Dear design office,

We sell furniture for studies and tea rooms in private homes. Our customers keep asking for a yoke-back armchair: the old Chinese official's chair, with a crest rail and arms that run on past their posts, a little carving on the back and a low front rail for the feet. We would like you to design one for us. We expect to sell about 200 a year, to order, and can pay up to €1,500 for each finished chair.

Most will stand in pairs beside our dark rosewood tables, so the colour has to match. Each chair has a space 700 mm wide and 650 mm deep, below hanging scrolls that end 1,300 mm above the floor. One person should be able to carry it, so please stay under 12 kg.

People sit upright in these chairs for an hour or more. The seat should be 320 to 420 mm above the foot rail, and the tops of the arms 180 to 270 mm above the seat. We want at least 420 mm clear between the arms.

Sitters weigh up to 115 kg. They lean back hard (allow 400 N on the back), push themselves up with 600 N on one arm, and knock or pull an arm sideways with 250 N. Sooner or later somebody stands on the foot rail, so allow 900 N there.

The rooms are heated and dry in winter and damp in summer. The chair must not split, work loose or warp from that, and it must not rock on a flat floor.

Kind regards,
Purchasing

# The design

**What the sitter does to it**

A sitter of 115 kg is about 1,130 N. I design for rather more than the brief's loads: 1,300 N on the seat, 450 N backward on the back, 700 N down on an arm, 300 N sideways on an arm and 1,000 N on the foot rail. I take the push on the back at the crest with the feet held, because that is worst for the posts.

The price settles the wood. The finished pieces come to about 14 litres, and with waste I must buy some 35. I reckon on roughly €4 a litre for walnut and €15 or more for true rosewood. That is €140 against more than €500, a third of the price. So every piece is walnut, under a satin varnish tinted to rosewood. Walnut breaks in bending at about 100 MPa, but across the grain it crushes at about 7 MPa, and that second figure shapes several joints.

**Posts that must not work loose at the seat**

The back could stand on separate posts, tenoned into the seat frame. At the brief's 400 N each post carries 200 N at a height of 1,100 mm, 618 mm above the seat: 124 N·m. A 29 mm tenon in a frame 32 mm thick would press on it with 6 × 124,000 / (29 × 32²) = 25 MPa. Even if the arm took half of that, the wood would crush and the joint would loosen.

So each rear leg and its post are one piece from floor to crest. The leg is 38 × 36 mm. It narrows to a neck 29 mm square where it passes through the frame, and continues as a post 32 mm square. At 450 N, with no help from the arm, the neck sees 225 N × 618 mm = 139 N·m, or 34 MPa. At the arm's 16 mm socket the moment is 225 × 425 = 96 N·m on a modulus of roughly 2,700 mm³, about 35 MPa. Both are near a third of the wood's strength.

The post rises straight, then sweeps back 58 mm. The whole leg fits a blank 51 × 90 mm, which the router can work from four sides.

**A seat that moves with the weather**

Walnut moves about 1.1% across its grain between a dry winter and a damp summer. A solid plank seat 450 mm deep would change by 5 mm and work against the legs. I use a mitred frame, 536 × 450 mm, with a loose panel 10 mm thick. The panel is 286 mm across its grain and moves about 3 mm; its groove gives 2.5 mm of room on each side.

Two battens, dovetailed dry into its underside, keep the panel flat and carry the sitter to the front and rear rails. Each is 45 × 22 mm at the middle: 650 N on a 270 mm span gives 44 N·m and 12 MPa. The end tenons are 45 × 7 mm, and with 325 N each they see 1.6 MPa of shear.

The mitres need more than glue on their faces. The front and rear rails have a tenon 13 mm thick at each end, which lies between the panel groove and the leg's neck and runs 258 mm out from the chair's middle, into a blind mortise in the side rail. A small tongue at the point keeps the mitre level.

**Arms that take a push from above and from the side**

Each arm runs from a round tenon in the rear post, over a thin side post and a gooseneck post, to a pad 50 mm wide. With 700 N on the very tip, the lever to the gooseneck's face is 77 mm: 54 N·m on about 1,900 mm³ beside the mortise, or 28 MPa.

The sideways push is harder on the joint below. 300 N acts 215 mm above the seat. If the 28 mm gooseneck stood in the side rail alone, it would press with 6 × 300 × 231 / (28 × 32²) = 14.5 MPa, twice what the wood bears. So it passes right through the rail, and half its section runs on 20 mm into the side apron. Over 52 mm the pressure falls to about 6 MPa. That makes the side aprons 32 mm thick, so that there is wood on both sides of the tail.

**Two rails meeting in a small leg**

The stretchers and the footrest lie at one level, centred 98 mm above the floor, so two tenons meet inside each leg. The side tenons lie 5 mm outward of the leg's middle and run 31 mm into its 36 mm. The cross tenons are 18.5 mm long and stop 0.5 mm short of them. Stepping the rails in height would allow longer cross tenons; I have drawn one level, and whether the shorter ones are strong enough is still open.

The footrest is 24 × 26 mm with an apron glued under it. Together they are 43 mm deep at the middle. 1,000 N on the 418 mm span gives 105 N·m and about 15 MPa.

**A curved back from a thin board**

The splat is an S that ends 76 mm behind its foot. Sawn from solid, it would need a plank about 50 mm thick even when laid aslant, most of it waste. A planed board 14 mm thick, steamed and bent over a form, serves the price better. A press tool for laminated splats would not pay at 200 a year. The tightest bend has a radius of 250 mm, and the carved medallion lies on a straight length.

The splat is glued over its middle 70 mm only, and the crest's housing leaves 0.85 mm at each edge. The crest is 624 mm long, which leaves its ends free within the 700 mm space.

**Making and closing it**

Everything else is planed stock, shaped on a CNC router. Crest and arms are cut from two sides with a ball cutter, so they have no undercuts. Most mortises are squared with a chisel, so that tenon cheeks bear all over. Pieces are varnished before the glue-up, with the glue faces masked. Nothing is bought but planks, glue and varnish.

The 32 mm posts cannot pass through the frame's 29.2 mm holes, so the frame has to close round the necks. I build each side first: front leg, upright, stretcher, side apron and side rail, then the two arm posts and the arm. The rear leg goes forward onto stretcher, apron, rail and arm at once. The battens slide into the panel, and the long rails go on. This seat enters the right side, then the front and rear aprons, footrest, rear stretcher and footrest apron follow. The aprons go up into their grooves and slide home. The left side closes the mitres. The splat and then the crest go on from above. The chair is clamped on a flat table, and its feet are levelled once the glue has cured.

**Check against the brief**

- Space 700 × 650 × 1,300 mm: met, at 624 wide, 577 deep and 1,158 high.
- Under 12 kg: met; 14 litres at 0.65 kg/l is about 9 kg.
- Seat 320 to 420 mm above the foot rail: met, 359 mm to the panel and 371 to the frame's top.
- Arm tops 180 to 270 mm above the seat: met, 213 to 242 mm above the panel.
- 420 mm between the arms: met, 424 mm where the arms enter the rear posts, 453 a little way forward and 442 between the pads. This sets the chair's width: on a seat 520 mm wide, with each side 8 mm further in, the arms would leave only 408 mm at the posts.
- Loads on seat, back, arms and foot rail: in the sums above, bending reaches 35 of 100 MPa and crushing about 6 of 7 MPa. The glue in the cross tenons isn't yet shown to hold, and all are to be tested.
- Dry and damp rooms: room for panel and splat is met by sum, as the panel moves about 1.6 mm each way in 2.5 mm and the splat 0.6 mm in 0.85 mm; a season's use is to be tested.
- No rocking: the feet are drawn in one plane; to be checked on each chair after levelling.
- Sitting upright for an hour or more: not shown; sitters must try a first chair, and the splat's curve changes if it tires them.
- Colour: to be tested with a varnish sample beside a table.
- 200 a year: served by routing and one simple bending form.
- €1,500: not costed. Tinted walnut, the bent splat and the lack of moulds serve it, but the hours of routing, handwork and varnishing must be priced before release.

I am least sure of the footrest's short tenons. I estimate 2.5 to 3.3 MPa in their glue under 300 N sideways, so I would test that joint first. Before release, that figure must also be set against the strength of glue between crossed grains. If the glue is too weak, the side stretchers must move to another height than the footrest and rear stretcher, to make room for longer tenons.

design.py (build123d, millimetres) builds the pieces and their assembly, and ends with product, the parts list, where each made piece names the folder of its shop programs. Its other words: joins: how the copies of a body hold; order: each copy with the way it comes from, and how far; carries: the load of its use; yearly: how many are made in a year; spec: the ratings, loads, sizes and flows of such a product.

FILE: design.py
"""Yoke-back armchair with four protruding ends: solid walnut, tenoned and glued, without metal."""

from math import atan2, cos, degrees, radians, sin, sqrt, tan

from build123d import *


# Joints
PLAY = 0.1  # glue line on each side of a tenon
SLIDE = 0.2  # half the play where the seat panel slides
SPARE = 0.5  # room for glue at the bottom of a mortise
LEAD = 1.5  # radius at a tenon's tip, which leads it in
TENON = 10  # thickness of the main tenons
TONGUE, TONGUE_L = 6, 8  # thickness and length on aprons and panel
CUTTER_R = 3  # radius in routed corners and their reliefs
RIGHT, LEFT, BACK, FRONT, UP, DOWN = (1, 0, 0), (-1, 0, 0), (0, 1, 0), (0, -1, 0), (0, 0, 1), (0, 0, -1)

# Mouldings
EASE = 2  # radius of eased edges
REED_R, REED_DEEP, REED_FOOT = 2.4, 1.2, 16  # grooves along legs and posts, and their start above the floor
LEG_REED, POST_REED = 7.5, 6  # from the edge to the groove's middle
REED_FADE = 4  # the grooves on a post's front bend this much later than the post, and so fade out

# Seat frame; heights in it count from its underside
SEAT_W, SEAT_D, SEAT_Z, RAIL_T, RAIL_W = 536, 450, 482, 32, 90
FRAME_Z = SEAT_Z - RAIL_T
INNER_X, INNER_Y = SEAT_W / 2 - RAIL_W, SEAT_D / 2 - RAIL_W
STEP_W, STEP_H, STEP_R = 6, 7, 5  # set-back under the outer edge
BEAD_W, BEAD_H, BEADS = 3, 4, 3  # steps down the inner edge
PANEL_TOP = RAIL_T - BEADS * BEAD_H
PANEL_T, PANEL_ROOM = 10, 2.5  # thickness, and room to swell on each side
GROOVE = TONGUE_L + PANEL_ROOM
PANEL_KEY, PANEL_KEY_L = 30, 10  # a tenon on each end tongue keeps the panel centred
FRAME_TENON, FRAME_TENON_X = 13, 258  # thickness of the long rails' tenons, and where they end
BATTEN_X, BATTEN_W, BATTEN_H, BATTEN_TENON, BATTEN_TENON_L = 65, 45, 22, 7, 20
DOVETAIL_H, DOVETAIL_ANGLE = PANEL_T - TONGUE, 76

# Legs
LEG_W, LEG_D, LEG_X, LEG_Y = 38, 36, 228, 184
LEG_IN_X, LEG_IN_Y = LEG_X - LEG_W / 2, LEG_Y - LEG_D / 2
POST_W, POST_TIP, POST_R, POST_LEAN = 32, 26, 3, 1.5  # square at the seat, narrower at the crest
POST_X, POST_Y, POST_FOOT, POST_TOP = LEG_IN_X + POST_W / 2, LEG_IN_Y + POST_W / 2, SEAT_Z + PLAY, 1090
POST_SWEEP, POST_TURN = 380, 32  # straight above the seat, then swept back at this radius
POST_H = POST_TOP - POST_FOOT
POST_RISE = POST_H - POST_SWEEP * sin(radians(POST_TURN))
POST_TOP_X = POST_X - POST_H * tan(radians(POST_LEAN))
POST_TOP_Y = POST_Y + POST_SWEEP * (1 - cos(radians(POST_TURN)))
POST_TENON = 12, 22, 22  # thick, wide along the crest's grain, and long
NECK, STUB_L = 29, 24  # each leg's square in the frame, with its diagonal on the mitre, and its length on a front leg

# Stretchers and aprons
STRETCHER_W, STRETCHER_H, STRETCHER_Z = 24, 26, 98
SIDE_TENON_L, SIDE_TENON_OUT = 31, 5  # the side tenons run nearly through the legs; a stretcher's lies outward of the middle
CROSS_TENON_L = LEG_W / 2 + SIDE_TENON_OUT - TENON / 2 - SPARE  # the cross tenons run up to them
APRON_T, APRON_R = 22, 7
FOOT_APRON = 17, 35, 58  # depth in the middle, depth of the ends, length of the ends
SEAT_APRON = 19, 55, 57
SIDE_APRON_T, HAUNCH = 32, 16  # thickness, and the wood that its tenon leaves whole at the top of the leg

# Front apron and uprights, two tongues thick; their edges count from the middle of the front rail's underside
NOTCH_TOP, NOTCH_R = -5, 7
LOBE = [(18, NOTCH_TOP - NOTCH_R), (19, -22), (29, -34), (47, -38), (80, -30), (114, -19), (143, -24), (165, -37)]
WAVE = [LOBE[-1], (177, -57), (184, -86), (179, -127), (181, -150), (178, -170)]
UPRIGHT_TAPER = [(184, -188), (197, STRETCHER_Z + STRETCHER_H / 2 - FRAME_Z)]

# Sculpted pieces, in rows: place along the piece, centre across it (two), size across it (two), fullness
ROUND = 4 * (sqrt(2) - 1) / 3  # the fullness of a circle
CREST = [(0, 277, 1127, 37, 62, 0.62), (40, 275, 1123, 37, 60, 0.62), (80, 269, 1116, 37, 54, 0.62), (120, 258, 1110, 37, 46, 0.62),
         (160, 247, 1105, 38, 41, 0.62), (200, 240, 1102, 40, 40, 0.62), (235, 239, 1101, 40, 40, 0.62), (260, 241, 1103, 41, 43, 0.6),
         (278, 244, 1111, 41, 53, 0.6), (293, 247, 1118, 39, 53, 0.58), (304, 249, 1120, 31, 41, 0.56), (310, 250, 1120, 19, 24, ROUND),
         (312, 250, 1120, 6, 8, ROUND)]
ARM_ROOT_X, ARM_Z, ARM_ROOT_D = 220, 675, 16
ARM_ROOT = Vector(ARM_ROOT_X, LEG_IN_Y, ARM_Z)
ARM_TENON_L = 24
ARM_GRAIN = 10  # the grain turns outward with the arm's thin root, which would otherwise be short-grained
ARM = [(LEG_IN_Y, ARM_ROOT_X, ARM_Z, ARM_ROOT_D - PLAY, ARM_ROOT_D - PLAY, ROUND), (130, 236, 675, 19, 19, 0.57),
       (85, 252, 676, 21, 20, 0.6), (40, 262, 677, 23, 21, 0.63), (-5, 265, 680, 25, 21, 0.66), (-60, 261, 684, 28, 21, 0.7),
       (-115, 254, 689, 33, 22, 0.72), (-165, 246, 693, 42, 23, 0.74), (-205, 245, 696, 48, 24, 0.74), (-235, 251, 698, 50, 25, 0.74),
       (-258, 259, 699, 48, 25, 0.7), (-272, 264, 699, 35, 21, 0.64), (-279, 266, 699, 19, 13, ROUND), (-281, 267, 699, 6, 5, ROUND)]
SIDE_POST_Y = 2
SIDE_POST = [(SEAT_Z, 234, 18), (512, 239, 17), (538, 247, 16), (564, 256, 15), (592, 263, 14), (628, 265, 13), (664, 265, 12)]  # z, x, diameter
SIDE_POST_FOOT, SIDE_POST_HEAD = 18, 16  # straight ends that go into the sockets

# Gooseneck posts
GOOSE_W, GOOSE_X, GOOSE_Y, GOOSE_TOP = 28, 238, -126, 688
GOOSE_R, GOOSE_TURN, GOOSE_RISE = 130, 41, 6
GOOSE_TAIL, GOOSE_TAIL_L = 14, 20  # the whole section passes through the rail, and its inner half goes on into the apron
GOOSE_TENON, GOOSE_HEAD = 14, 12  # thickness and length of the tenon in the arm
GOOSE_GRAIN = 15  # the grain leans forward with the curve, which would otherwise be short-grained
GOOSE_PATH = [GOOSE_RISE, (GOOSE_R, GOOSE_TURN), (GOOSE_R, -GOOSE_TURN), 50]
GOOSE_REACH = 2 * GOOSE_R * (1 - cos(radians(GOOSE_TURN)))

# Splat
SPLAT_W, SPLAT_T, SPLAT_Y = 112, 14, 199
SPLAT_FOOT, SPLAT_TENON_W = 22, 98  # its tenon in the rear rail, flush with its front
SPLAT_ROOM, SPLAT_SPARE = 0.75, 2  # room in the crest rail to swell at each edge, and over its end
SPLAT_PATH = [106, (450, -17), 132, (250, 14), 120, (600, 3), 84]  # straight behind the medallion
MEDAL_W, MEDAL_H, MEDAL_R, MEDAL_BEAD, CARVE = 101, 113, 13, 2.5, 3
# The sunk ground between the scrolls of one half of the medallion, from its centre
GROUND = [
    [(45, 37), (40, 38), (35, 43), (29, 41), (27, 35), (32, 30), (39, 28), (45, 29)],
    [(26, 51), (24, 39), (21, 32), (14, 29), (10, 33), (12, 37), (16, 40), (12, 45), (12, 51)],
    [(-2, 52), (3, 51), (4, 46), (6, 43), (5, 35), (7, 26), (14, 22), (19, 26), (24, 29), (27, 24), (23, 19), (14, 15), (8, 20), (-2, 24)],
    [(45, 16), (41, 16), (39, 20), (35, 20), (33, 14), (37, 7), (44, 2)],
    [(4, 13), (7, 16), (10, 13), (7, 10)],
    [(15, 5), (18, 11), (24, 10), (29, 9), (30, 3), (24, 0), (17, 0)],
    [(-3, 2), (3, 2), (9, 2), (12, -1), (9, -4), (3, -5), (-3, -5)],
    [(15, -9), (18, -6), (22, -8), (28, -6), (31, -9), (29, -13), (23, -15), (17, -13)],
    [(35, -15), (38, -19), (35, -24), (30, -24), (28, -21), (31, -18)],
    [(16, -21), (18, -18), (22, -19), (24, -29), (23, -38), (17, -41), (12, -37), (14, -32), (18, -29), (17, -25)],
    [(45, -33), (39, -33), (33, -30), (28, -35), (30, -42), (36, -42), (40, -39), (45, -39)],
    [(-2, -26), (3, -24), (4, -15), (8, -11), (11, -16), (10, -25), (6, -35), (6, -43), (6, -51), (-2, -51), (-3, -38)],
    [(13, -50), (14, -46), (20, -46), (26, -46), (27, -50), (20, -52)],
]


def tenon(at, way, across, thick, wide, long):
    """Adds a tenon that points one way from the middle of its root; its thickness lies across."""
    with BuildSketch(Plane(at, way, Vector(way).cross(Vector(across)))) as edge:
        Rectangle(long, thick, align=(Align.MIN, Align.CENTER))
        fillet(edge.vertices().group_by(Axis.X)[-1], LEAD)
    extrude(edge.sketch, wide / 2, both=True)


def mortise(at, way, across, thick, wide, long):
    """Cuts the room for such a tenon, with square corners."""
    with BuildSketch(Plane(at, across, way)) as room:
        Rectangle(thick + 2 * PLAY, wide + 2 * PLAY)
    extrude(room.sketch, long + SPARE, mode=Mode.SUBTRACT)


def socket(top, w, d, deep):
    """Cuts a room with round corners, downward from top."""
    with BuildSketch(Plane(top)) as room:
        RectangleRounded(w + 2 * PLAY, d + 2 * PLAY, CUTTER_R)
    extrude(room.sketch, -deep, mode=Mode.SUBTRACT)


def slab(x, y, z, mode=Mode.ADD):
    """A box between pairs of coordinates."""
    with Locations((sum(x) / 2, sum(y) / 2, sum(z) / 2)):
        Box(*(abs(b - a) for a, b in (x, y, z)), mode=mode)


def turned(part, *angles):
    """A piece turned about x, y and z, so that its grain runs along one of its axes."""
    with BuildPart() as piece:
        add(part, rotation=angles)
    return piece.part


def spine(steps):
    """A line that starts upward in the YZ plane: straight lengths, and (radius, angle) bends, positive to the front."""
    with BuildLine(Plane.YZ) as path:
        edge = Line((0, 0), (0, steps[0]))
        for step in steps[1:]:
            at, way = edge @ 1, edge % 1
            edge = JernArc(at, way, *step) if isinstance(step, tuple) else Line(at, at + way * step)
    return path.wire()


def reeds(w, d, inset, sides):
    """Centres of the grooves on the front and on the given sides of a w x d section."""
    out = REED_R - REED_DEEP
    return [(k * (w / 2 - inset), -d / 2 - out) for k in (-1, 1)] + [(s * (w / 2 + out), k * (d / 2 - inset)) for s in sides for k in (-1, 1)]


def oval(plane, w, h, full):
    """A section between an ellipse (ROUND) and a rounded rectangle (1)."""
    with BuildSketch(plane) as section:
        with BuildLine():
            for a, b in ((w / 2, h / 2), (-w / 2, h / 2), (-w / 2, -h / 2), (w / 2, -h / 2)):
                Bezier((a, 0), (a, b * full), (a * full, b), (0, b))
        make_face()
    return section.sketch.face()


def groove_up(centres, start):
    """Cuts grooves straight up, from a round end at that height."""
    for x, y in centres:
        with BuildSketch(Plane((x, y, start + SEAT_Z / 2), UP, BACK)) as half:
            SlotCenterToCenter(SEAT_Z, 2 * REED_R)
            split(bisect_by=Plane.XZ)
        revolve(half.sketch, Axis((x, y, 0), UP), mode=Mode.SUBTRACT)


def side_mortises(way):
    """For the side stretcher and side apron; way is the direction in which the side runs from the leg"""
    y, into, deep = way * LEG_D / 2, (0, -way, 0), SEAT_APRON[1]
    return [((SIDE_TENON_OUT, y, STRETCHER_Z), into, RIGHT, TENON, STRETCHER_H, SIDE_TENON_L),
            ((0, y, FRAME_Z - (deep + HAUNCH) / 2), into, RIGHT, TENON, deep - HAUNCH, SIDE_TENON_L)]


def footrest_mortise():
    """One for the tenons of the footrest and its apron"""
    return (-LEG_W / 2, 0, STRETCHER_Z - FOOT_APRON[1] / 2), RIGHT, BACK, TENON, STRETCHER_H + FOOT_APRON[1], CROSS_TENON_L


def rear_mortises():
    """For the rear stretcher and rear apron"""
    return [((-LEG_W / 2, 0, STRETCHER_Z), RIGHT, BACK, TENON, STRETCHER_H, CROSS_TENON_L),
            ((-LEG_W / 2, 0, FRAME_Z - SEAT_APRON[1] / 2), RIGHT, BACK, TONGUE, SEAT_APRON[1], TONGUE_L)]


def make_right_front_leg():
    with BuildPart() as leg:
        with BuildSketch():
            RectangleRounded(LEG_W, LEG_D, EASE)
        extrude(amount=FRAME_Z)
        tenon((POST_X - LEG_X, LEG_Y - POST_Y, FRAME_Z), UP, BACK, NECK, NECK, STUB_L)
        groove_up(reeds(LEG_W, LEG_D, LEG_REED, [1]), REED_FOOT)
        for room in (*side_mortises(1), footrest_mortise()):
            mortise(*room)
        mortise((-LEG_W / 2, 0, (STRETCHER_Z + SEAT_Z) / 2), RIGHT, BACK, TONGUE, SEAT_Z - STRETCHER_Z, TONGUE_L)  # for upright and apron
    return leg.part


def post_line(side, out, y, late=0):
    """A line up the right post, from just under its foot: out from its outer (1) or inner (-1) side, and y behind its middle."""
    lean = degrees(atan2(POST_X - POST_TOP_X + side * (POST_W - POST_TIP) / 2, POST_H))
    line = spine([SPARE + POST_RISE + late, (POST_SWEEP, -POST_TURN - 1)])
    return Pos(side * (POST_W / 2 + out), y) * Rot(Y=-lean) * Pos(Z=-SPARE) * line


def rear_post():
    """The right post, from the middle of its foot."""
    half, top, out = POST_W / 2, POST_TOP_X - POST_X, REED_R - REED_DEEP
    with BuildPart() as post:
        with BuildSketch(Plane.YZ):
            with BuildLine():
                Polyline((-half, POST_RISE), (-half, 0), (half, 0), (half, POST_RISE))
                Line(*(JernArc((y, POST_RISE), (0, 1), POST_SWEEP, -POST_TURN) @ 1 for y in (-half, half)))
            make_face()
        extrude(amount=2 * POST_W, both=True)
        with BuildSketch(Plane.XZ):
            Polygon((-half, 0), (half, 0), (top + POST_TIP / 2, POST_H), (top - POST_TIP / 2, POST_H))
        extrude(amount=POST_SWEEP, both=True, mode=Mode.INTERSECT)
        fillet(post.edges().filter_by(Plane.XY, reverse=True), POST_R)
        for k in (-1, 1):
            for line in (post_line(k, -POST_REED, -half - out, REED_FADE), post_line(1, out, k * (half - POST_REED))):
                with BuildSketch(line ^ 0):
                    Circle(REED_R)
                sweep(path=line, mode=Mode.SUBTRACT)
    return post.part


def make_right_rear_leg():
    x, y = POST_X - LEG_X, POST_Y - LEG_Y
    with BuildPart() as leg:
        with BuildSketch():
            RectangleRounded(LEG_W, LEG_D, EASE)
        extrude(amount=FRAME_Z)
        groove_up(reeds(LEG_W, LEG_D, LEG_REED, [1])[2:], REED_FOOT)
        slab((x - NECK / 2, x + NECK / 2), (y - NECK / 2, y + NECK / 2), (FRAME_Z, POST_FOOT))
        add(Pos(x, y, POST_FOOT) * rear_post())
        tenon((POST_TOP_X - LEG_X, POST_TOP_Y - LEG_Y, POST_TOP), UP, BACK, *POST_TENON)
        for room in side_mortises(-1) + rear_mortises():
            mortise(*room)
        with Locations(Plane((ARM_ROOT_X - LEG_X, -LEG_D / 2, ARM_Z), z_dir=FRONT)):
            Hole(ARM_ROOT_D / 2, ARM_TENON_L + SPARE)
    return leg.part


def rail_strip(length, out):
    """The moulded and grooved strip of a seat rail, along x, with its outer edge at y = -out."""
    beads = [(RAIL_W - BEAD_W * (BEADS - 1 - k), RAIL_T - BEAD_H * (k + down)) for k in range(BEADS) for down in (0, 1)]
    corners = [(0, RAIL_T), *beads[:-1], (RAIL_W, 0), (STEP_W, 0), (STEP_W, STEP_H), (0, STEP_H)]
    with BuildPart() as strip:
        with BuildSketch(Plane.YZ.shift_origin((0, -out, 0))) as section:
            Polygon(*corners[::-1])
            for corner, radius in [(corners[-1], STEP_R), (corners[0], EASE), *((c, EASE) for c in beads[::2])]:
                fillet(section.vertices().sort_by_distance(corner)[0], radius)
        extrude(amount=length / 2, both=True)
        slab((-length, length), (RAIL_W - out - GROOVE, 0), (PANEL_TOP - TONGUE, PANEL_TOP + 2 * SLIDE), Mode.SUBTRACT)  # the panel lies on its floor
    return strip.part


def leg_room(way):
    """The hole for a right leg's neck, half in each rail; the shoulders cover the reliefs in its corners"""
    with BuildSketch() as room, Locations((POST_X, way * POST_Y)):
        Rectangle(NECK + 2 * PLAY, NECK + 2 * PLAY)
        with PolarLocations((NECK / 2 + 2 * PLAY) * sqrt(2) - CUTTER_R, 4, 45):
            Circle(CUTTER_R)
    return room.sketch


def frame_tenon(way, spare=0):
    """The long tenon between panel groove and leg, at the front (-1) or rear (1); its mortise has spare room toward the groove"""
    x, near, far = INNER_X + GROOVE - 2 * spare, INNER_Y + GROOVE - spare, POST_Y - NECK / 2 - PLAY
    return (x, way * (near + far) / 2, RAIL_T / 2), RIGHT, UP, FRAME_TENON, far - near, FRAME_TENON_X - x


def tongue_slot(way):
    """For the triangular tongue outside the leg; it runs out through the mitre"""
    with BuildSketch(Plane.YZ) as slot, Locations((way * (SEAT_D / 2 + POST_Y + NECK / 2) / 2, RAIL_T / 2)):
        SlotCenterToCenter(SEAT_D / 2 - POST_Y - NECK / 2, FRAME_TENON + 2 * PLAY)
    return slot.sketch


def batten_mortise(k):
    return (k * BATTEN_X, -INNER_Y, PANEL_TOP - TONGUE - BATTEN_TENON / 2), FRONT, UP, BATTEN_TENON, BATTEN_W, BATTEN_TENON_L


def key_mortise():
    """For the tenon on the panel's end"""
    return (INNER_X, 0, PANEL_TOP - TONGUE / 2 + SLIDE), RIGHT, UP, TONGUE + 2 * (SLIDE - PLAY), PANEL_KEY, TONGUE_L + PANEL_KEY_L


def long_rail(leg):
    """A front rail, in which the legs rise that high."""
    x, y = POST_X + NECK / 2 + PLAY, POST_Y + NECK / 2 + PLAY
    with BuildPart() as rail:
        with BuildSketch():
            Polygon((0, -INNER_Y), (0, -SEAT_D / 2), (SEAT_W / 2, -SEAT_D / 2), (INNER_X, -INNER_Y))
        extrude(amount=RAIL_T)
        add(rail_strip(SEAT_W, SEAT_D / 2), mode=Mode.INTERSECT)
        tenon(*frame_tenon(-1))
        with BuildSketch(Plane.XY.offset(RAIL_T / 2)):  # a triangular tongue keeps the mitre's point level
            Polygon((x, -y), (FRAME_TENON_X, x - y - FRAME_TENON_X), (FRAME_TENON_X, -y))
        extrude(amount=FRAME_TENON / 2, both=True)
        extrude(leg_room(-1), leg, mode=Mode.SUBTRACT)
        mortise(*batten_mortise(1))
        mortise((0, -LEG_Y, 0), UP, BACK, TONGUE, 2 * POST_X, TONGUE_L)  # groove for the apron
        mirror(about=Plane.YZ)
    return rail.part


def make_front_rail():
    return long_rail(STUB_L + SPARE)


def make_rear_rail():
    with BuildPart() as rail:
        add(long_rail(RAIL_T))
        socket((0, (SPLAT_T - TENON) / 2 - SPLAT_Y, RAIL_T), SPLAT_TENON_W + 2 * CUTTER_R, TENON, SPLAT_FOOT + SPARE)
    return rail.part


def make_right_side_rail():
    with BuildPart() as rail:
        with BuildSketch():
            Polygon((INNER_X, -INNER_Y), (SEAT_W / 2, -SEAT_D / 2), (SEAT_W / 2, SEAT_D / 2), (INNER_X, INNER_Y))
        extrude(amount=RAIL_T)
        add(rail_strip(SEAT_D, SEAT_W / 2), rotation=(0, 0, 90), mode=Mode.INTERSECT)
        for way, leg in ((-1, STUB_L + SPARE), (1, RAIL_T)):
            extrude(leg_room(way), leg, mode=Mode.SUBTRACT)
            mortise(*frame_tenon(way, SPARE))
            extrude(Pos(POST_X) * tongue_slot(way), FRAME_TENON_X + SPARE - POST_X, dir=RIGHT, mode=Mode.SUBTRACT)
        mortise(*key_mortise())
        socket((GOOSE_X, GOOSE_Y, RAIL_T), GOOSE_W, GOOSE_W, RAIL_T)
        with Locations((SIDE_POST[0][1], SIDE_POST_Y, RAIL_T)):
            Hole(SIDE_POST[0][2] / 2, SIDE_POST_FOOT)
    return rail.part


def dovetail(play):
    """The section of a batten's dovetail, standing on y = 0."""
    with BuildSketch() as section:
        Trapezoid(BATTEN_W + 2 * play, DOVETAIL_H, DOVETAIL_ANGLE, rotation=180, align=(Align.CENTER, Align.MAX))
    return section.sketch


def make_seat_panel():
    """Its grain runs from side to side, and it floats dry in the frame. Two edge-glued boards, drawn and cut as one"""
    with BuildPart() as panel:
        with BuildSketch(Plane.XY.offset(DOVETAIL_H)) as tongues:
            Rectangle(2 * (INNER_X + TONGUE_L), 2 * (INNER_Y + TONGUE_L))
            Rectangle(2 * (INNER_X + TONGUE_L + PANEL_KEY_L), PANEL_KEY)
            fillet(tongues.vertices().sort_by_distance((0, 0))[:4], CUTTER_R)
        extrude(amount=TONGUE)
        ends = panel.edges().group_by(Axis.Z)[0].sort_by(Axis.X)
        fillet([ends[0], ends[-1]], LEAD)
        slab((PANEL_ROOM - INNER_X, INNER_X - PANEL_ROOM), (PANEL_ROOM - INNER_Y, INNER_Y - PANEL_ROOM), (0, DOVETAIL_H))
        with BuildSketch(Plane.XZ), GridLocations(2 * BATTEN_X, 0, 2, 1):
            add(dovetail(SLIDE))
        extrude(amount=SEAT_D / 2, both=True, mode=Mode.SUBTRACT)
    return panel.part


def make_batten():
    """Its belly runs out into the tenons without a notch"""
    end, z = INNER_Y + BATTEN_TENON_L, DOVETAIL_H - BATTEN_TENON
    with BuildPart() as batten:
        with BuildSketch(Plane.YZ):
            with BuildLine():
                ThreePointArc((-INNER_Y, z), (0, DOVETAIL_H - BATTEN_H), (INNER_Y, z))
                Polyline((INNER_Y, z), (end, z), (end, 0), (-end, 0), (-end, z), (-INNER_Y, z))
            make_face()
        extrude(amount=BATTEN_W / 2, both=True)
        extrude(Plane.XZ * dovetail(0), end, both=True)
    return batten.part


def stretcher(half, long, out=0):
    """Between legs at x = -half and half, with tenons that lie out toward -y."""
    with BuildPart() as rail:
        with BuildSketch(Plane.YZ):
            RectangleRounded(STRETCHER_W, STRETCHER_H, EASE)
        extrude(amount=half)
        tenon((half, -out, 0), RIGHT, BACK, TENON, STRETCHER_H, long)
        mirror(about=Plane.YZ)
    return rail.part


def make_side_stretcher():
    return stretcher(LEG_IN_Y, SIDE_TENON_L, SIDE_TENON_OUT)

def make_rear_stretcher():
    return stretcher(LEG_IN_X, CROSS_TENON_L)


def make_footrest():
    with BuildPart() as rail:
        add(stretcher(LEG_IN_X, CROSS_TENON_L))
        socket((0, 0, TONGUE_L + SPARE - STRETCHER_H / 2), 2 * (LEG_IN_X - TONGUE), TONGUE, STRETCHER_H)  # groove for the apron
    return rail.part


def apron(half, thick, middle, deep, ends):
    """The right half of a strip with deeper ends, hanging below z = 0 up to a leg at x = half."""
    with BuildPart() as strip:
        with BuildSketch(Plane.XZ) as face:
            Polygon((0, 0), (0, -middle), (half - ends, -middle), (half - ends, -deep), (half, -deep), (half, 0))
            fillet(face.vertices().group_by(Axis.X)[1], APRON_R)
        extrude(amount=thick / 2, both=True)
    return strip.part


def cross_apron(middle, deep, ends, thick, long):
    """Tenoned into the legs, and tongued into the rail above it, along which it can slide home"""
    with BuildPart() as strip:
        add(apron(LEG_IN_X, APRON_T, middle, deep, ends))
        tenon((LEG_IN_X, 0, -deep / 2), RIGHT, BACK, thick, deep, long)
        mirror(about=Plane.YZ)
        with BuildSketch(Plane.XZ):
            Trapezoid(2 * (LEG_IN_X - ends / 2), TONGUE_L, 30, align=(Align.CENTER, Align.MIN))
        extrude(amount=TONGUE / 2, both=True)
    return strip.part


def make_footrest_apron():
    return cross_apron(*FOOT_APRON, TENON, CROSS_TENON_L)


def make_rear_apron():
    return cross_apron(*SEAT_APRON, TONGUE, TONGUE_L)


def tail_mortise():
    """For the gooseneck's tail, in the right side apron, which runs toward the back along x"""
    return (GOOSE_Y, LEG_X - GOOSE_X + (GOOSE_W - GOOSE_TAIL) / 2, 0), DOWN, BACK, GOOSE_TAIL, GOOSE_W, GOOSE_TAIL_L


def make_right_side_apron():
    deep = SEAT_APRON[1]
    with BuildPart() as strip:
        add(apron(LEG_IN_Y, SIDE_APRON_T, *SEAT_APRON))
        tenon((LEG_IN_Y, 0, -(deep + HAUNCH) / 2), RIGHT, BACK, TENON, deep - HAUNCH, SIDE_TENON_L)
        mirror(about=Plane.YZ)
        mortise(*tail_mortise())
    return strip.part


def mitre_lap():
    """The corner in which the upright laps over the front apron."""
    x, z = LOBE[-1]
    with BuildSketch(Plane.XZ) as corner:
        Polygon((x, z), (LEG_X, z), (LEG_X, 0), (x - z, 0))
    return corner.sketch


def make_front_apron():
    """The back half of its thickness (y > 0) runs on as tongues into the legs and the front rail"""
    end, notch = LEG_IN_X + TONGUE_L, (LOBE[0][0] - NOTCH_R, NOTCH_TOP)
    with BuildPart() as board:
        with BuildSketch(Plane.XZ):
            with BuildLine():
                RadiusArc(notch, LOBE[0], NOTCH_R)
                Spline(LOBE)
                Polyline(LOBE[-1], (end, LOBE[-1][1]), (end, TONGUE_L), (0, TONGUE_L), (0, NOTCH_TOP), notch)
            make_face()
        extrude(amount=TONGUE, both=True)
        slab((0, end), (-TONGUE, 0), (0, TONGUE_L), Mode.SUBTRACT)
        extrude(mitre_lap(), TONGUE, dir=(0, -1, 0), mode=Mode.SUBTRACT)
        fillet(board.edges().group_by(Axis.X)[-1].filter_by(Axis.Z), LEAD)
        mirror(about=Plane.YZ)
    return board.part


def make_right_upright():
    """The back half of its thickness (y > 0) runs on as a tongue into the leg"""
    (x, z), end, foot = LOBE[-1], LEG_IN_X + TONGUE_L, UPRIGHT_TAPER[-1][1]
    with BuildPart() as board:
        with BuildSketch(Plane.XZ):
            with BuildLine():
                Spline(WAVE)
                Polyline(WAVE[-1], *UPRIGHT_TAPER, (end, foot), (end, z), (x, z))
            make_face()
        extrude(amount=TONGUE, both=True)
        extrude(mitre_lap(), TONGUE, dir=(0, -1, 0))
        slab((LEG_IN_X, LEG_X), (-TONGUE, 0), (foot, 0), Mode.SUBTRACT)
    return board.part


def make_right_gooseneck():
    """From the top of the seat."""
    rise, grooves = GOOSE_TOP - SEAT_Z, reeds(GOOSE_W, GOOSE_W, POST_REED, [-1, 1])
    with BuildPart() as post:
        with BuildSketch(Plane.XY.offset(GOOSE_RISE)):
            RectangleRounded(GOOSE_W, GOOSE_W, POST_R)
        extrude(amount=-GOOSE_RISE - RAIL_T - GOOSE_TAIL_L)
        groove_up(grooves, GOOSE_RISE)
        sweep(post.faces().sort_by(Axis.Z)[-1], Wire(spine(GOOSE_PATH).edges().sort_by(Axis.Z)[1:]))
        split(bisect_by=Plane.XY.offset(rise + GOOSE_HEAD), keep=Keep.BOTTOM)
        slab((GOOSE_TAIL - GOOSE_W / 2, GOOSE_W), (-GOOSE_W, GOOSE_W), (-RAIL_T - GOOSE_TAIL_L, -RAIL_T), Mode.SUBTRACT)
        for k in (-1, 1):  # cheeks of the tenon
            slab((k * GOOSE_TENON / 2, k * GOOSE_W), (-GOOSE_REACH - GOOSE_W, 0), (rise, rise + GOOSE_HEAD), Mode.SUBTRACT)
    return turned(post.part, -GOOSE_GRAIN, 0, 0)


def make_side_post():
    with BuildPart() as post:
        rings = [oval(Plane((x - SIDE_POST[0][1], 0, z - SEAT_Z)), d - PLAY, d - PLAY, ROUND) for z, x, d in SIDE_POST]
        loft(rings)
        extrude(rings[0], SIDE_POST_FOOT, dir=(0, 0, -1))
        extrude(rings[-1], SIDE_POST_HEAD, dir=(0, 0, 1))
    return post.part


def arm_body():
    """The right arm without its sockets, from the point where it enters the rear post."""
    with BuildPart() as arm:
        rings = [oval(Plane(Vector(x, y, z) - ARM_ROOT, (1, 0, 0), (0, -1, 0)), *size) for y, x, z, *size in ARM]
        loft(rings)
        extrude(rings[0], ARM_TENON_L, dir=(0, 1, 0))
    return arm.part


def head_mortise():
    """For the gooseneck's tenon, in the right arm"""
    return Vector(GOOSE_X, GOOSE_Y - GOOSE_REACH, GOOSE_TOP) - ARM_ROOT, UP, RIGHT, GOOSE_TENON, GOOSE_W, GOOSE_HEAD


def make_right_arm():
    z, x, d = SIDE_POST[-1]
    with BuildPart() as arm:
        add(arm_body())
        socket(head_mortise()[0], GOOSE_W, GOOSE_W, GOOSE_W)  # flat seat for the gooseneck's shoulder
        mortise(*head_mortise())
        with Locations(Vector(x, SIDE_POST_Y, z) - ARM_ROOT):
            Cylinder(d / 2, 2 * SIDE_POST_HEAD, mode=Mode.SUBTRACT)
    return turned(arm.part, 0, 0, -ARM_GRAIN)


def splat_path():
    """The splat's centre line, from its foot in the rear rail."""
    return spine(SPLAT_PATH)


def medallion_plane():
    """On the front of the splat's upper straight, at the medallion's centre."""
    flat = splat_path().edges().sort_by(Axis.Z)[4]
    front = (flat % 0).cross(Vector(-1, 0, 0))
    return Plane(flat @ 0.5 + front * SPLAT_T / 2, (1, 0, 0), front)


def carving():
    """What is sunk in the medallion: a groove on each side of its bead, and the ground between the scrolls."""
    frames = [(MEDAL_W - 2 * k * MEDAL_BEAD, MEDAL_H - 2 * k * MEDAL_BEAD, MEDAL_R - k * MEDAL_BEAD) for k in range(4)]
    with BuildSketch() as scrolls:
        RectangleRounded(*frames[3])
        for points in GROUND:
            with BuildLine():
                Spline(points, periodic=True)
            make_face(mode=Mode.SUBTRACT)
        split(bisect_by=Plane.YZ)
        mirror(about=Plane.YZ)
    with BuildSketch() as sunk:
        RectangleRounded(*frames[0])
        RectangleRounded(*frames[1], mode=Mode.SUBTRACT)
        RectangleRounded(*frames[2])
        add(scrolls.sketch, mode=Mode.SUBTRACT)
    return sunk.sketch


def splat_shoulder(k):
    """What is cut away at one edge of the foot"""
    with BuildSketch(Plane.XZ) as corner, Locations((k * (SPLAT_TENON_W + SPLAT_FOOT) / 2, SPLAT_FOOT / 2 - CUTTER_R)):
        RectangleRounded(SPLAT_FOOT, SPLAT_FOOT + 2 * CUTTER_R, CUTTER_R)
    return corner.sketch


def make_splat():
    with BuildPart() as splat:
        with BuildSketch():
            RectangleRounded(SPLAT_W, SPLAT_T, POST_R)
        sweep(path=splat_path())
        slab((-SPLAT_W, SPLAT_W), (TENON - SPLAT_T / 2, SPLAT_T), (0, SPLAT_FOOT), Mode.SUBTRACT)  # cheek of the tenon
        for k in (-1, 1):
            extrude(splat_shoulder(k), SPLAT_T, both=True, mode=Mode.SUBTRACT)
        extrude(medallion_plane() * carving(), CARVE, dir=-medallion_plane().z_dir, mode=Mode.SUBTRACT)
    return splat.part


def crest_body():
    rows = [(-x, *rest) for x, *rest in CREST[:0:-1]] + CREST
    with BuildPart() as crest:
        loft([oval(Plane((x, y - POST_TOP_Y, z - POST_TOP), (0, 1, 0), (1, 0, 0)), *size) for x, y, z, *size in rows])
    return crest.part


def splat_top():
    """The floor of the splat's mortise in the crest rail"""
    return splat_path() @ 1 + Vector(0, SPLAT_Y - POST_TOP_Y, SEAT_Z - SPLAT_FOOT + SPLAT_SPARE - POST_TOP)


def post_mortise(k):
    return (k * POST_TOP_X, 0, 0), UP, BACK, *POST_TENON


def make_crest_rail():
    with BuildPart() as crest:
        add(crest_body())
        for k in (-1, 1):
            socket(post_mortise(k)[0], POST_TIP + SPARE, 2 * POST_W, POST_W)  # flat seat for the post's shoulder
            mortise(*post_mortise(k))
        socket(splat_top(), SPLAT_W + 2 * SPLAT_ROOM, SPLAT_T, SPLAT_W)
    return crest.part


def make_left_front_leg():
    return make_right_front_leg().mirror(Plane.YZ)


def make_left_rear_leg():
    return make_right_rear_leg().mirror(Plane.YZ)


def make_left_side_rail():
    return make_right_side_rail().mirror(Plane.YZ)


def make_left_side_apron():
    return make_right_side_apron().mirror(Plane.XZ)


def make_left_gooseneck():
    return make_right_gooseneck().mirror(Plane.YZ)


def make_left_upright():
    return make_right_upright().mirror(Plane.YZ)


def make_left_arm():
    return make_right_arm().mirror(Plane.YZ)


if __name__ == "__main__":
    side, batten, side_post = make_side_stretcher(), make_batten(), make_side_post()
    frame, panel, boards = Pos(Z=FRAME_Z), Pos(Z=FRAME_Z + PANEL_TOP - PANEL_T), Pos(0, -LEG_Y - TONGUE / 2, FRAME_Z)
    assembly = Compound(children=[
        Pos(LEG_X, -LEG_Y) * make_right_front_leg(),  # Right front leg-1
        Pos(-LEG_X, -LEG_Y) * make_left_front_leg(),  # Left front leg-1
        Pos(LEG_X, LEG_Y) * make_right_rear_leg(),  # Right rear leg-1
        Pos(-LEG_X, LEG_Y) * make_left_rear_leg(),  # Left rear leg-1
        frame * make_front_rail(),  # Front rail-1
        frame * Rot(Z=180) * make_rear_rail(),  # Rear rail-1
        frame * make_right_side_rail(),  # Right side rail-1
        frame * make_left_side_rail(),  # Left side rail-1
        panel * make_seat_panel(),  # Seat panel-1
        *[panel * Pos(k * BATTEN_X) * batten for k in (1, -1)],  # Batten
        Pos(0, -LEG_Y, STRETCHER_Z) * make_footrest(),  # Footrest-1
        Pos(0, LEG_Y, STRETCHER_Z) * make_rear_stretcher(),  # Rear stretcher-1
        *[Pos(k * LEG_X, 0, STRETCHER_Z) * Rot(Z=k * 90) * side for k in (1, -1)],  # Side stretcher
        Pos(0, -LEG_Y, STRETCHER_Z - STRETCHER_H / 2) * make_footrest_apron(),  # Footrest apron-1
        Pos(LEG_X, 0, FRAME_Z) * Rot(Z=90) * make_right_side_apron(),  # Right side apron-1
        Pos(-LEG_X, 0, FRAME_Z) * Rot(Z=90) * make_left_side_apron(),  # Left side apron-1
        Pos(0, LEG_Y, FRAME_Z) * make_rear_apron(),  # Rear apron-1
        boards * make_front_apron(),  # Front apron-1
        boards * make_right_upright(),  # Right upright-1
        boards * make_left_upright(),  # Left upright-1
        Pos(GOOSE_X, GOOSE_Y, SEAT_Z) * Rot(X=GOOSE_GRAIN) * make_right_gooseneck(),  # Right gooseneck-1
        Pos(-GOOSE_X, GOOSE_Y, SEAT_Z) * Rot(X=GOOSE_GRAIN) * make_left_gooseneck(),  # Left gooseneck-1
        *[Pos(k * SIDE_POST[0][1], SIDE_POST_Y, SEAT_Z) * Rot(Z=90 - k * 90) * side_post for k in (1, -1)],  # Side post
        Pos(ARM_ROOT) * Rot(Z=ARM_GRAIN) * make_right_arm(),  # Right arm-1
        Pos(-ARM_ROOT_X, LEG_IN_Y, ARM_Z) * Rot(Z=-ARM_GRAIN) * make_left_arm(),  # Left arm-1
        Pos(0, SPLAT_Y, SEAT_Z - SPLAT_FOOT) * make_splat(),  # Splat-1
        Pos(0, POST_TOP_Y, POST_TOP) * make_crest_rail(),  # Crest rail-1
    ])

SINGLE = ["Front rail", "Rear rail", "Seat panel", "Batten", "Footrest", "Rear stretcher", "Side stretcher", "Footrest apron", "Rear apron",
          "Front apron", "Side post", "Splat", "Crest rail"]
HANDED = ["front leg", "rear leg", "side rail", "side apron", "upright", "gooseneck", "arm"]
NAMES = SINGLE + [f"{hand} {name}" for name in HANDED for hand in ("Right", "Left")]


def side_joins(hand, n):
    """The glued joints of one side, among its own pieces and with those that cross the chair."""
    front, rear, rail, side_apron, upright, gooseneck, arm = (f"{hand} {name}-1" for name in HANDED)
    posts, between = [gooseneck, f"Side post-{n}"], [f"Side stretcher-{n}", side_apron, rail]
    glued = {
        front: [*between, "Front rail-1", "Footrest-1", "Footrest apron-1", "Front apron-1", upright],
        rear: [*between, "Rear rail-1", "Rear stretcher-1", "Rear apron-1", arm, "Crest rail-1"],
        rail: [*posts, "Front rail-1", "Rear rail-1", side_apron],
        side_apron: [gooseneck],
        arm: posts,
        upright: ["Front apron-1"],
        f"Batten-{n}": ["Front rail-1", "Rear rail-1"],
    }
    return [[a, b, "glue"] for a, others in glued.items() for b in others]


def put(way, travel, *copies):
    return {"put": list(copies), "from": way, "travel": travel}


def slide_home(name, along):
    """An apron goes up into its groove, and along that into the right leg."""
    return {"put": [name], "path": [[-along, 0, 0], [0, 0, -20]]}


def side_steps(hand, n, inside):
    """Each side is glued up first; the rear leg goes onto stretcher, apron, rail and arm at once."""
    return {"group": f"{hand} side", "steps": [
        {"put": [f"{hand} front leg-1"]},
        put(inside, 20, f"{hand} upright-1"),
        put(BACK, 40, f"Side stretcher-{n}", f"{hand} side apron-1"),
        put(UP, 40, f"{hand} side rail-1"),
        put(UP, 60, f"{hand} gooseneck-1", f"Side post-{n}"),
        put(UP, 40, f"{hand} arm-1"),
        put(BACK, 80, f"{hand} rear leg-1"),
    ]}


product = {
    "name": "Yoke-back armchair",
    "yearly": 200,
    # Each piece is sanded, and sprayed with a varnish tinted to rosewood before the glue-up, with its glue faces masked; glue doesn't take on the panel
    "pieces": {name: {"folder": name.lower().replace(" ", "_"), "material": "walnut", "finish": "rosewood"} for name in NAMES},
    "joins": [
        *side_joins("Right", 1), *side_joins("Left", 2),
        ["Front rail-1", "Front apron-1", "glue"], ["Rear rail-1", "Rear apron-1", "glue"], ["Footrest-1", "Footrest apron-1", "glue"],
        ["Splat-1", "Rear rail-1", "glue"], ["Splat-1", "Crest rail-1", "glue"],  # over the middle 70 mm only, so that its edges can move
        ["Seat panel-1", "Batten-1", "rests"], ["Seat panel-1", "Batten-2", "rests"],  # it slides dry on their dovetails, shut in by the frame's groove
    ],
    "order": [
        side_steps("Right", 1, LEFT),
        side_steps("Left", 2, RIGHT),
        {"group": "seat", "steps": [
            {"put": ["Seat panel-1"]},
            put(FRONT, 320, "Batten-1", "Batten-2"),
            put(FRONT, 40, "Front rail-1"),
            put(BACK, 40, "Rear rail-1"),
        ]},
        {"put": ["@Right side"]},
        put(LEFT, 120, "@seat"),
        slide_home("Front apron-1", 60),
        slide_home("Rear apron-1", 12),
        put(LEFT, 60, "Footrest-1", "Rear stretcher-1"),
        slide_home("Footrest apron-1", 20),
        put(LEFT, 120, "@Left side"),
        put(UP, 40, "Splat-1"),
        put(UP, 50, "Crest rail-1"),
    ],
    "carries": [{"on": ["Seat panel-1"], "newtons": 1300}],
    "spec": {"size": [None, None, 1160], "loads": [
        {"on": "Splat-1", "newtons": 450, "way": BACK},
        {"on": "Right arm-1", "newtons": 700, "way": DOWN},
        {"on": "Left arm-1", "newtons": 300, "way": LEFT},
        {"on": "Footrest-1", "newtons": 1000, "way": DOWN},
    ]},
}
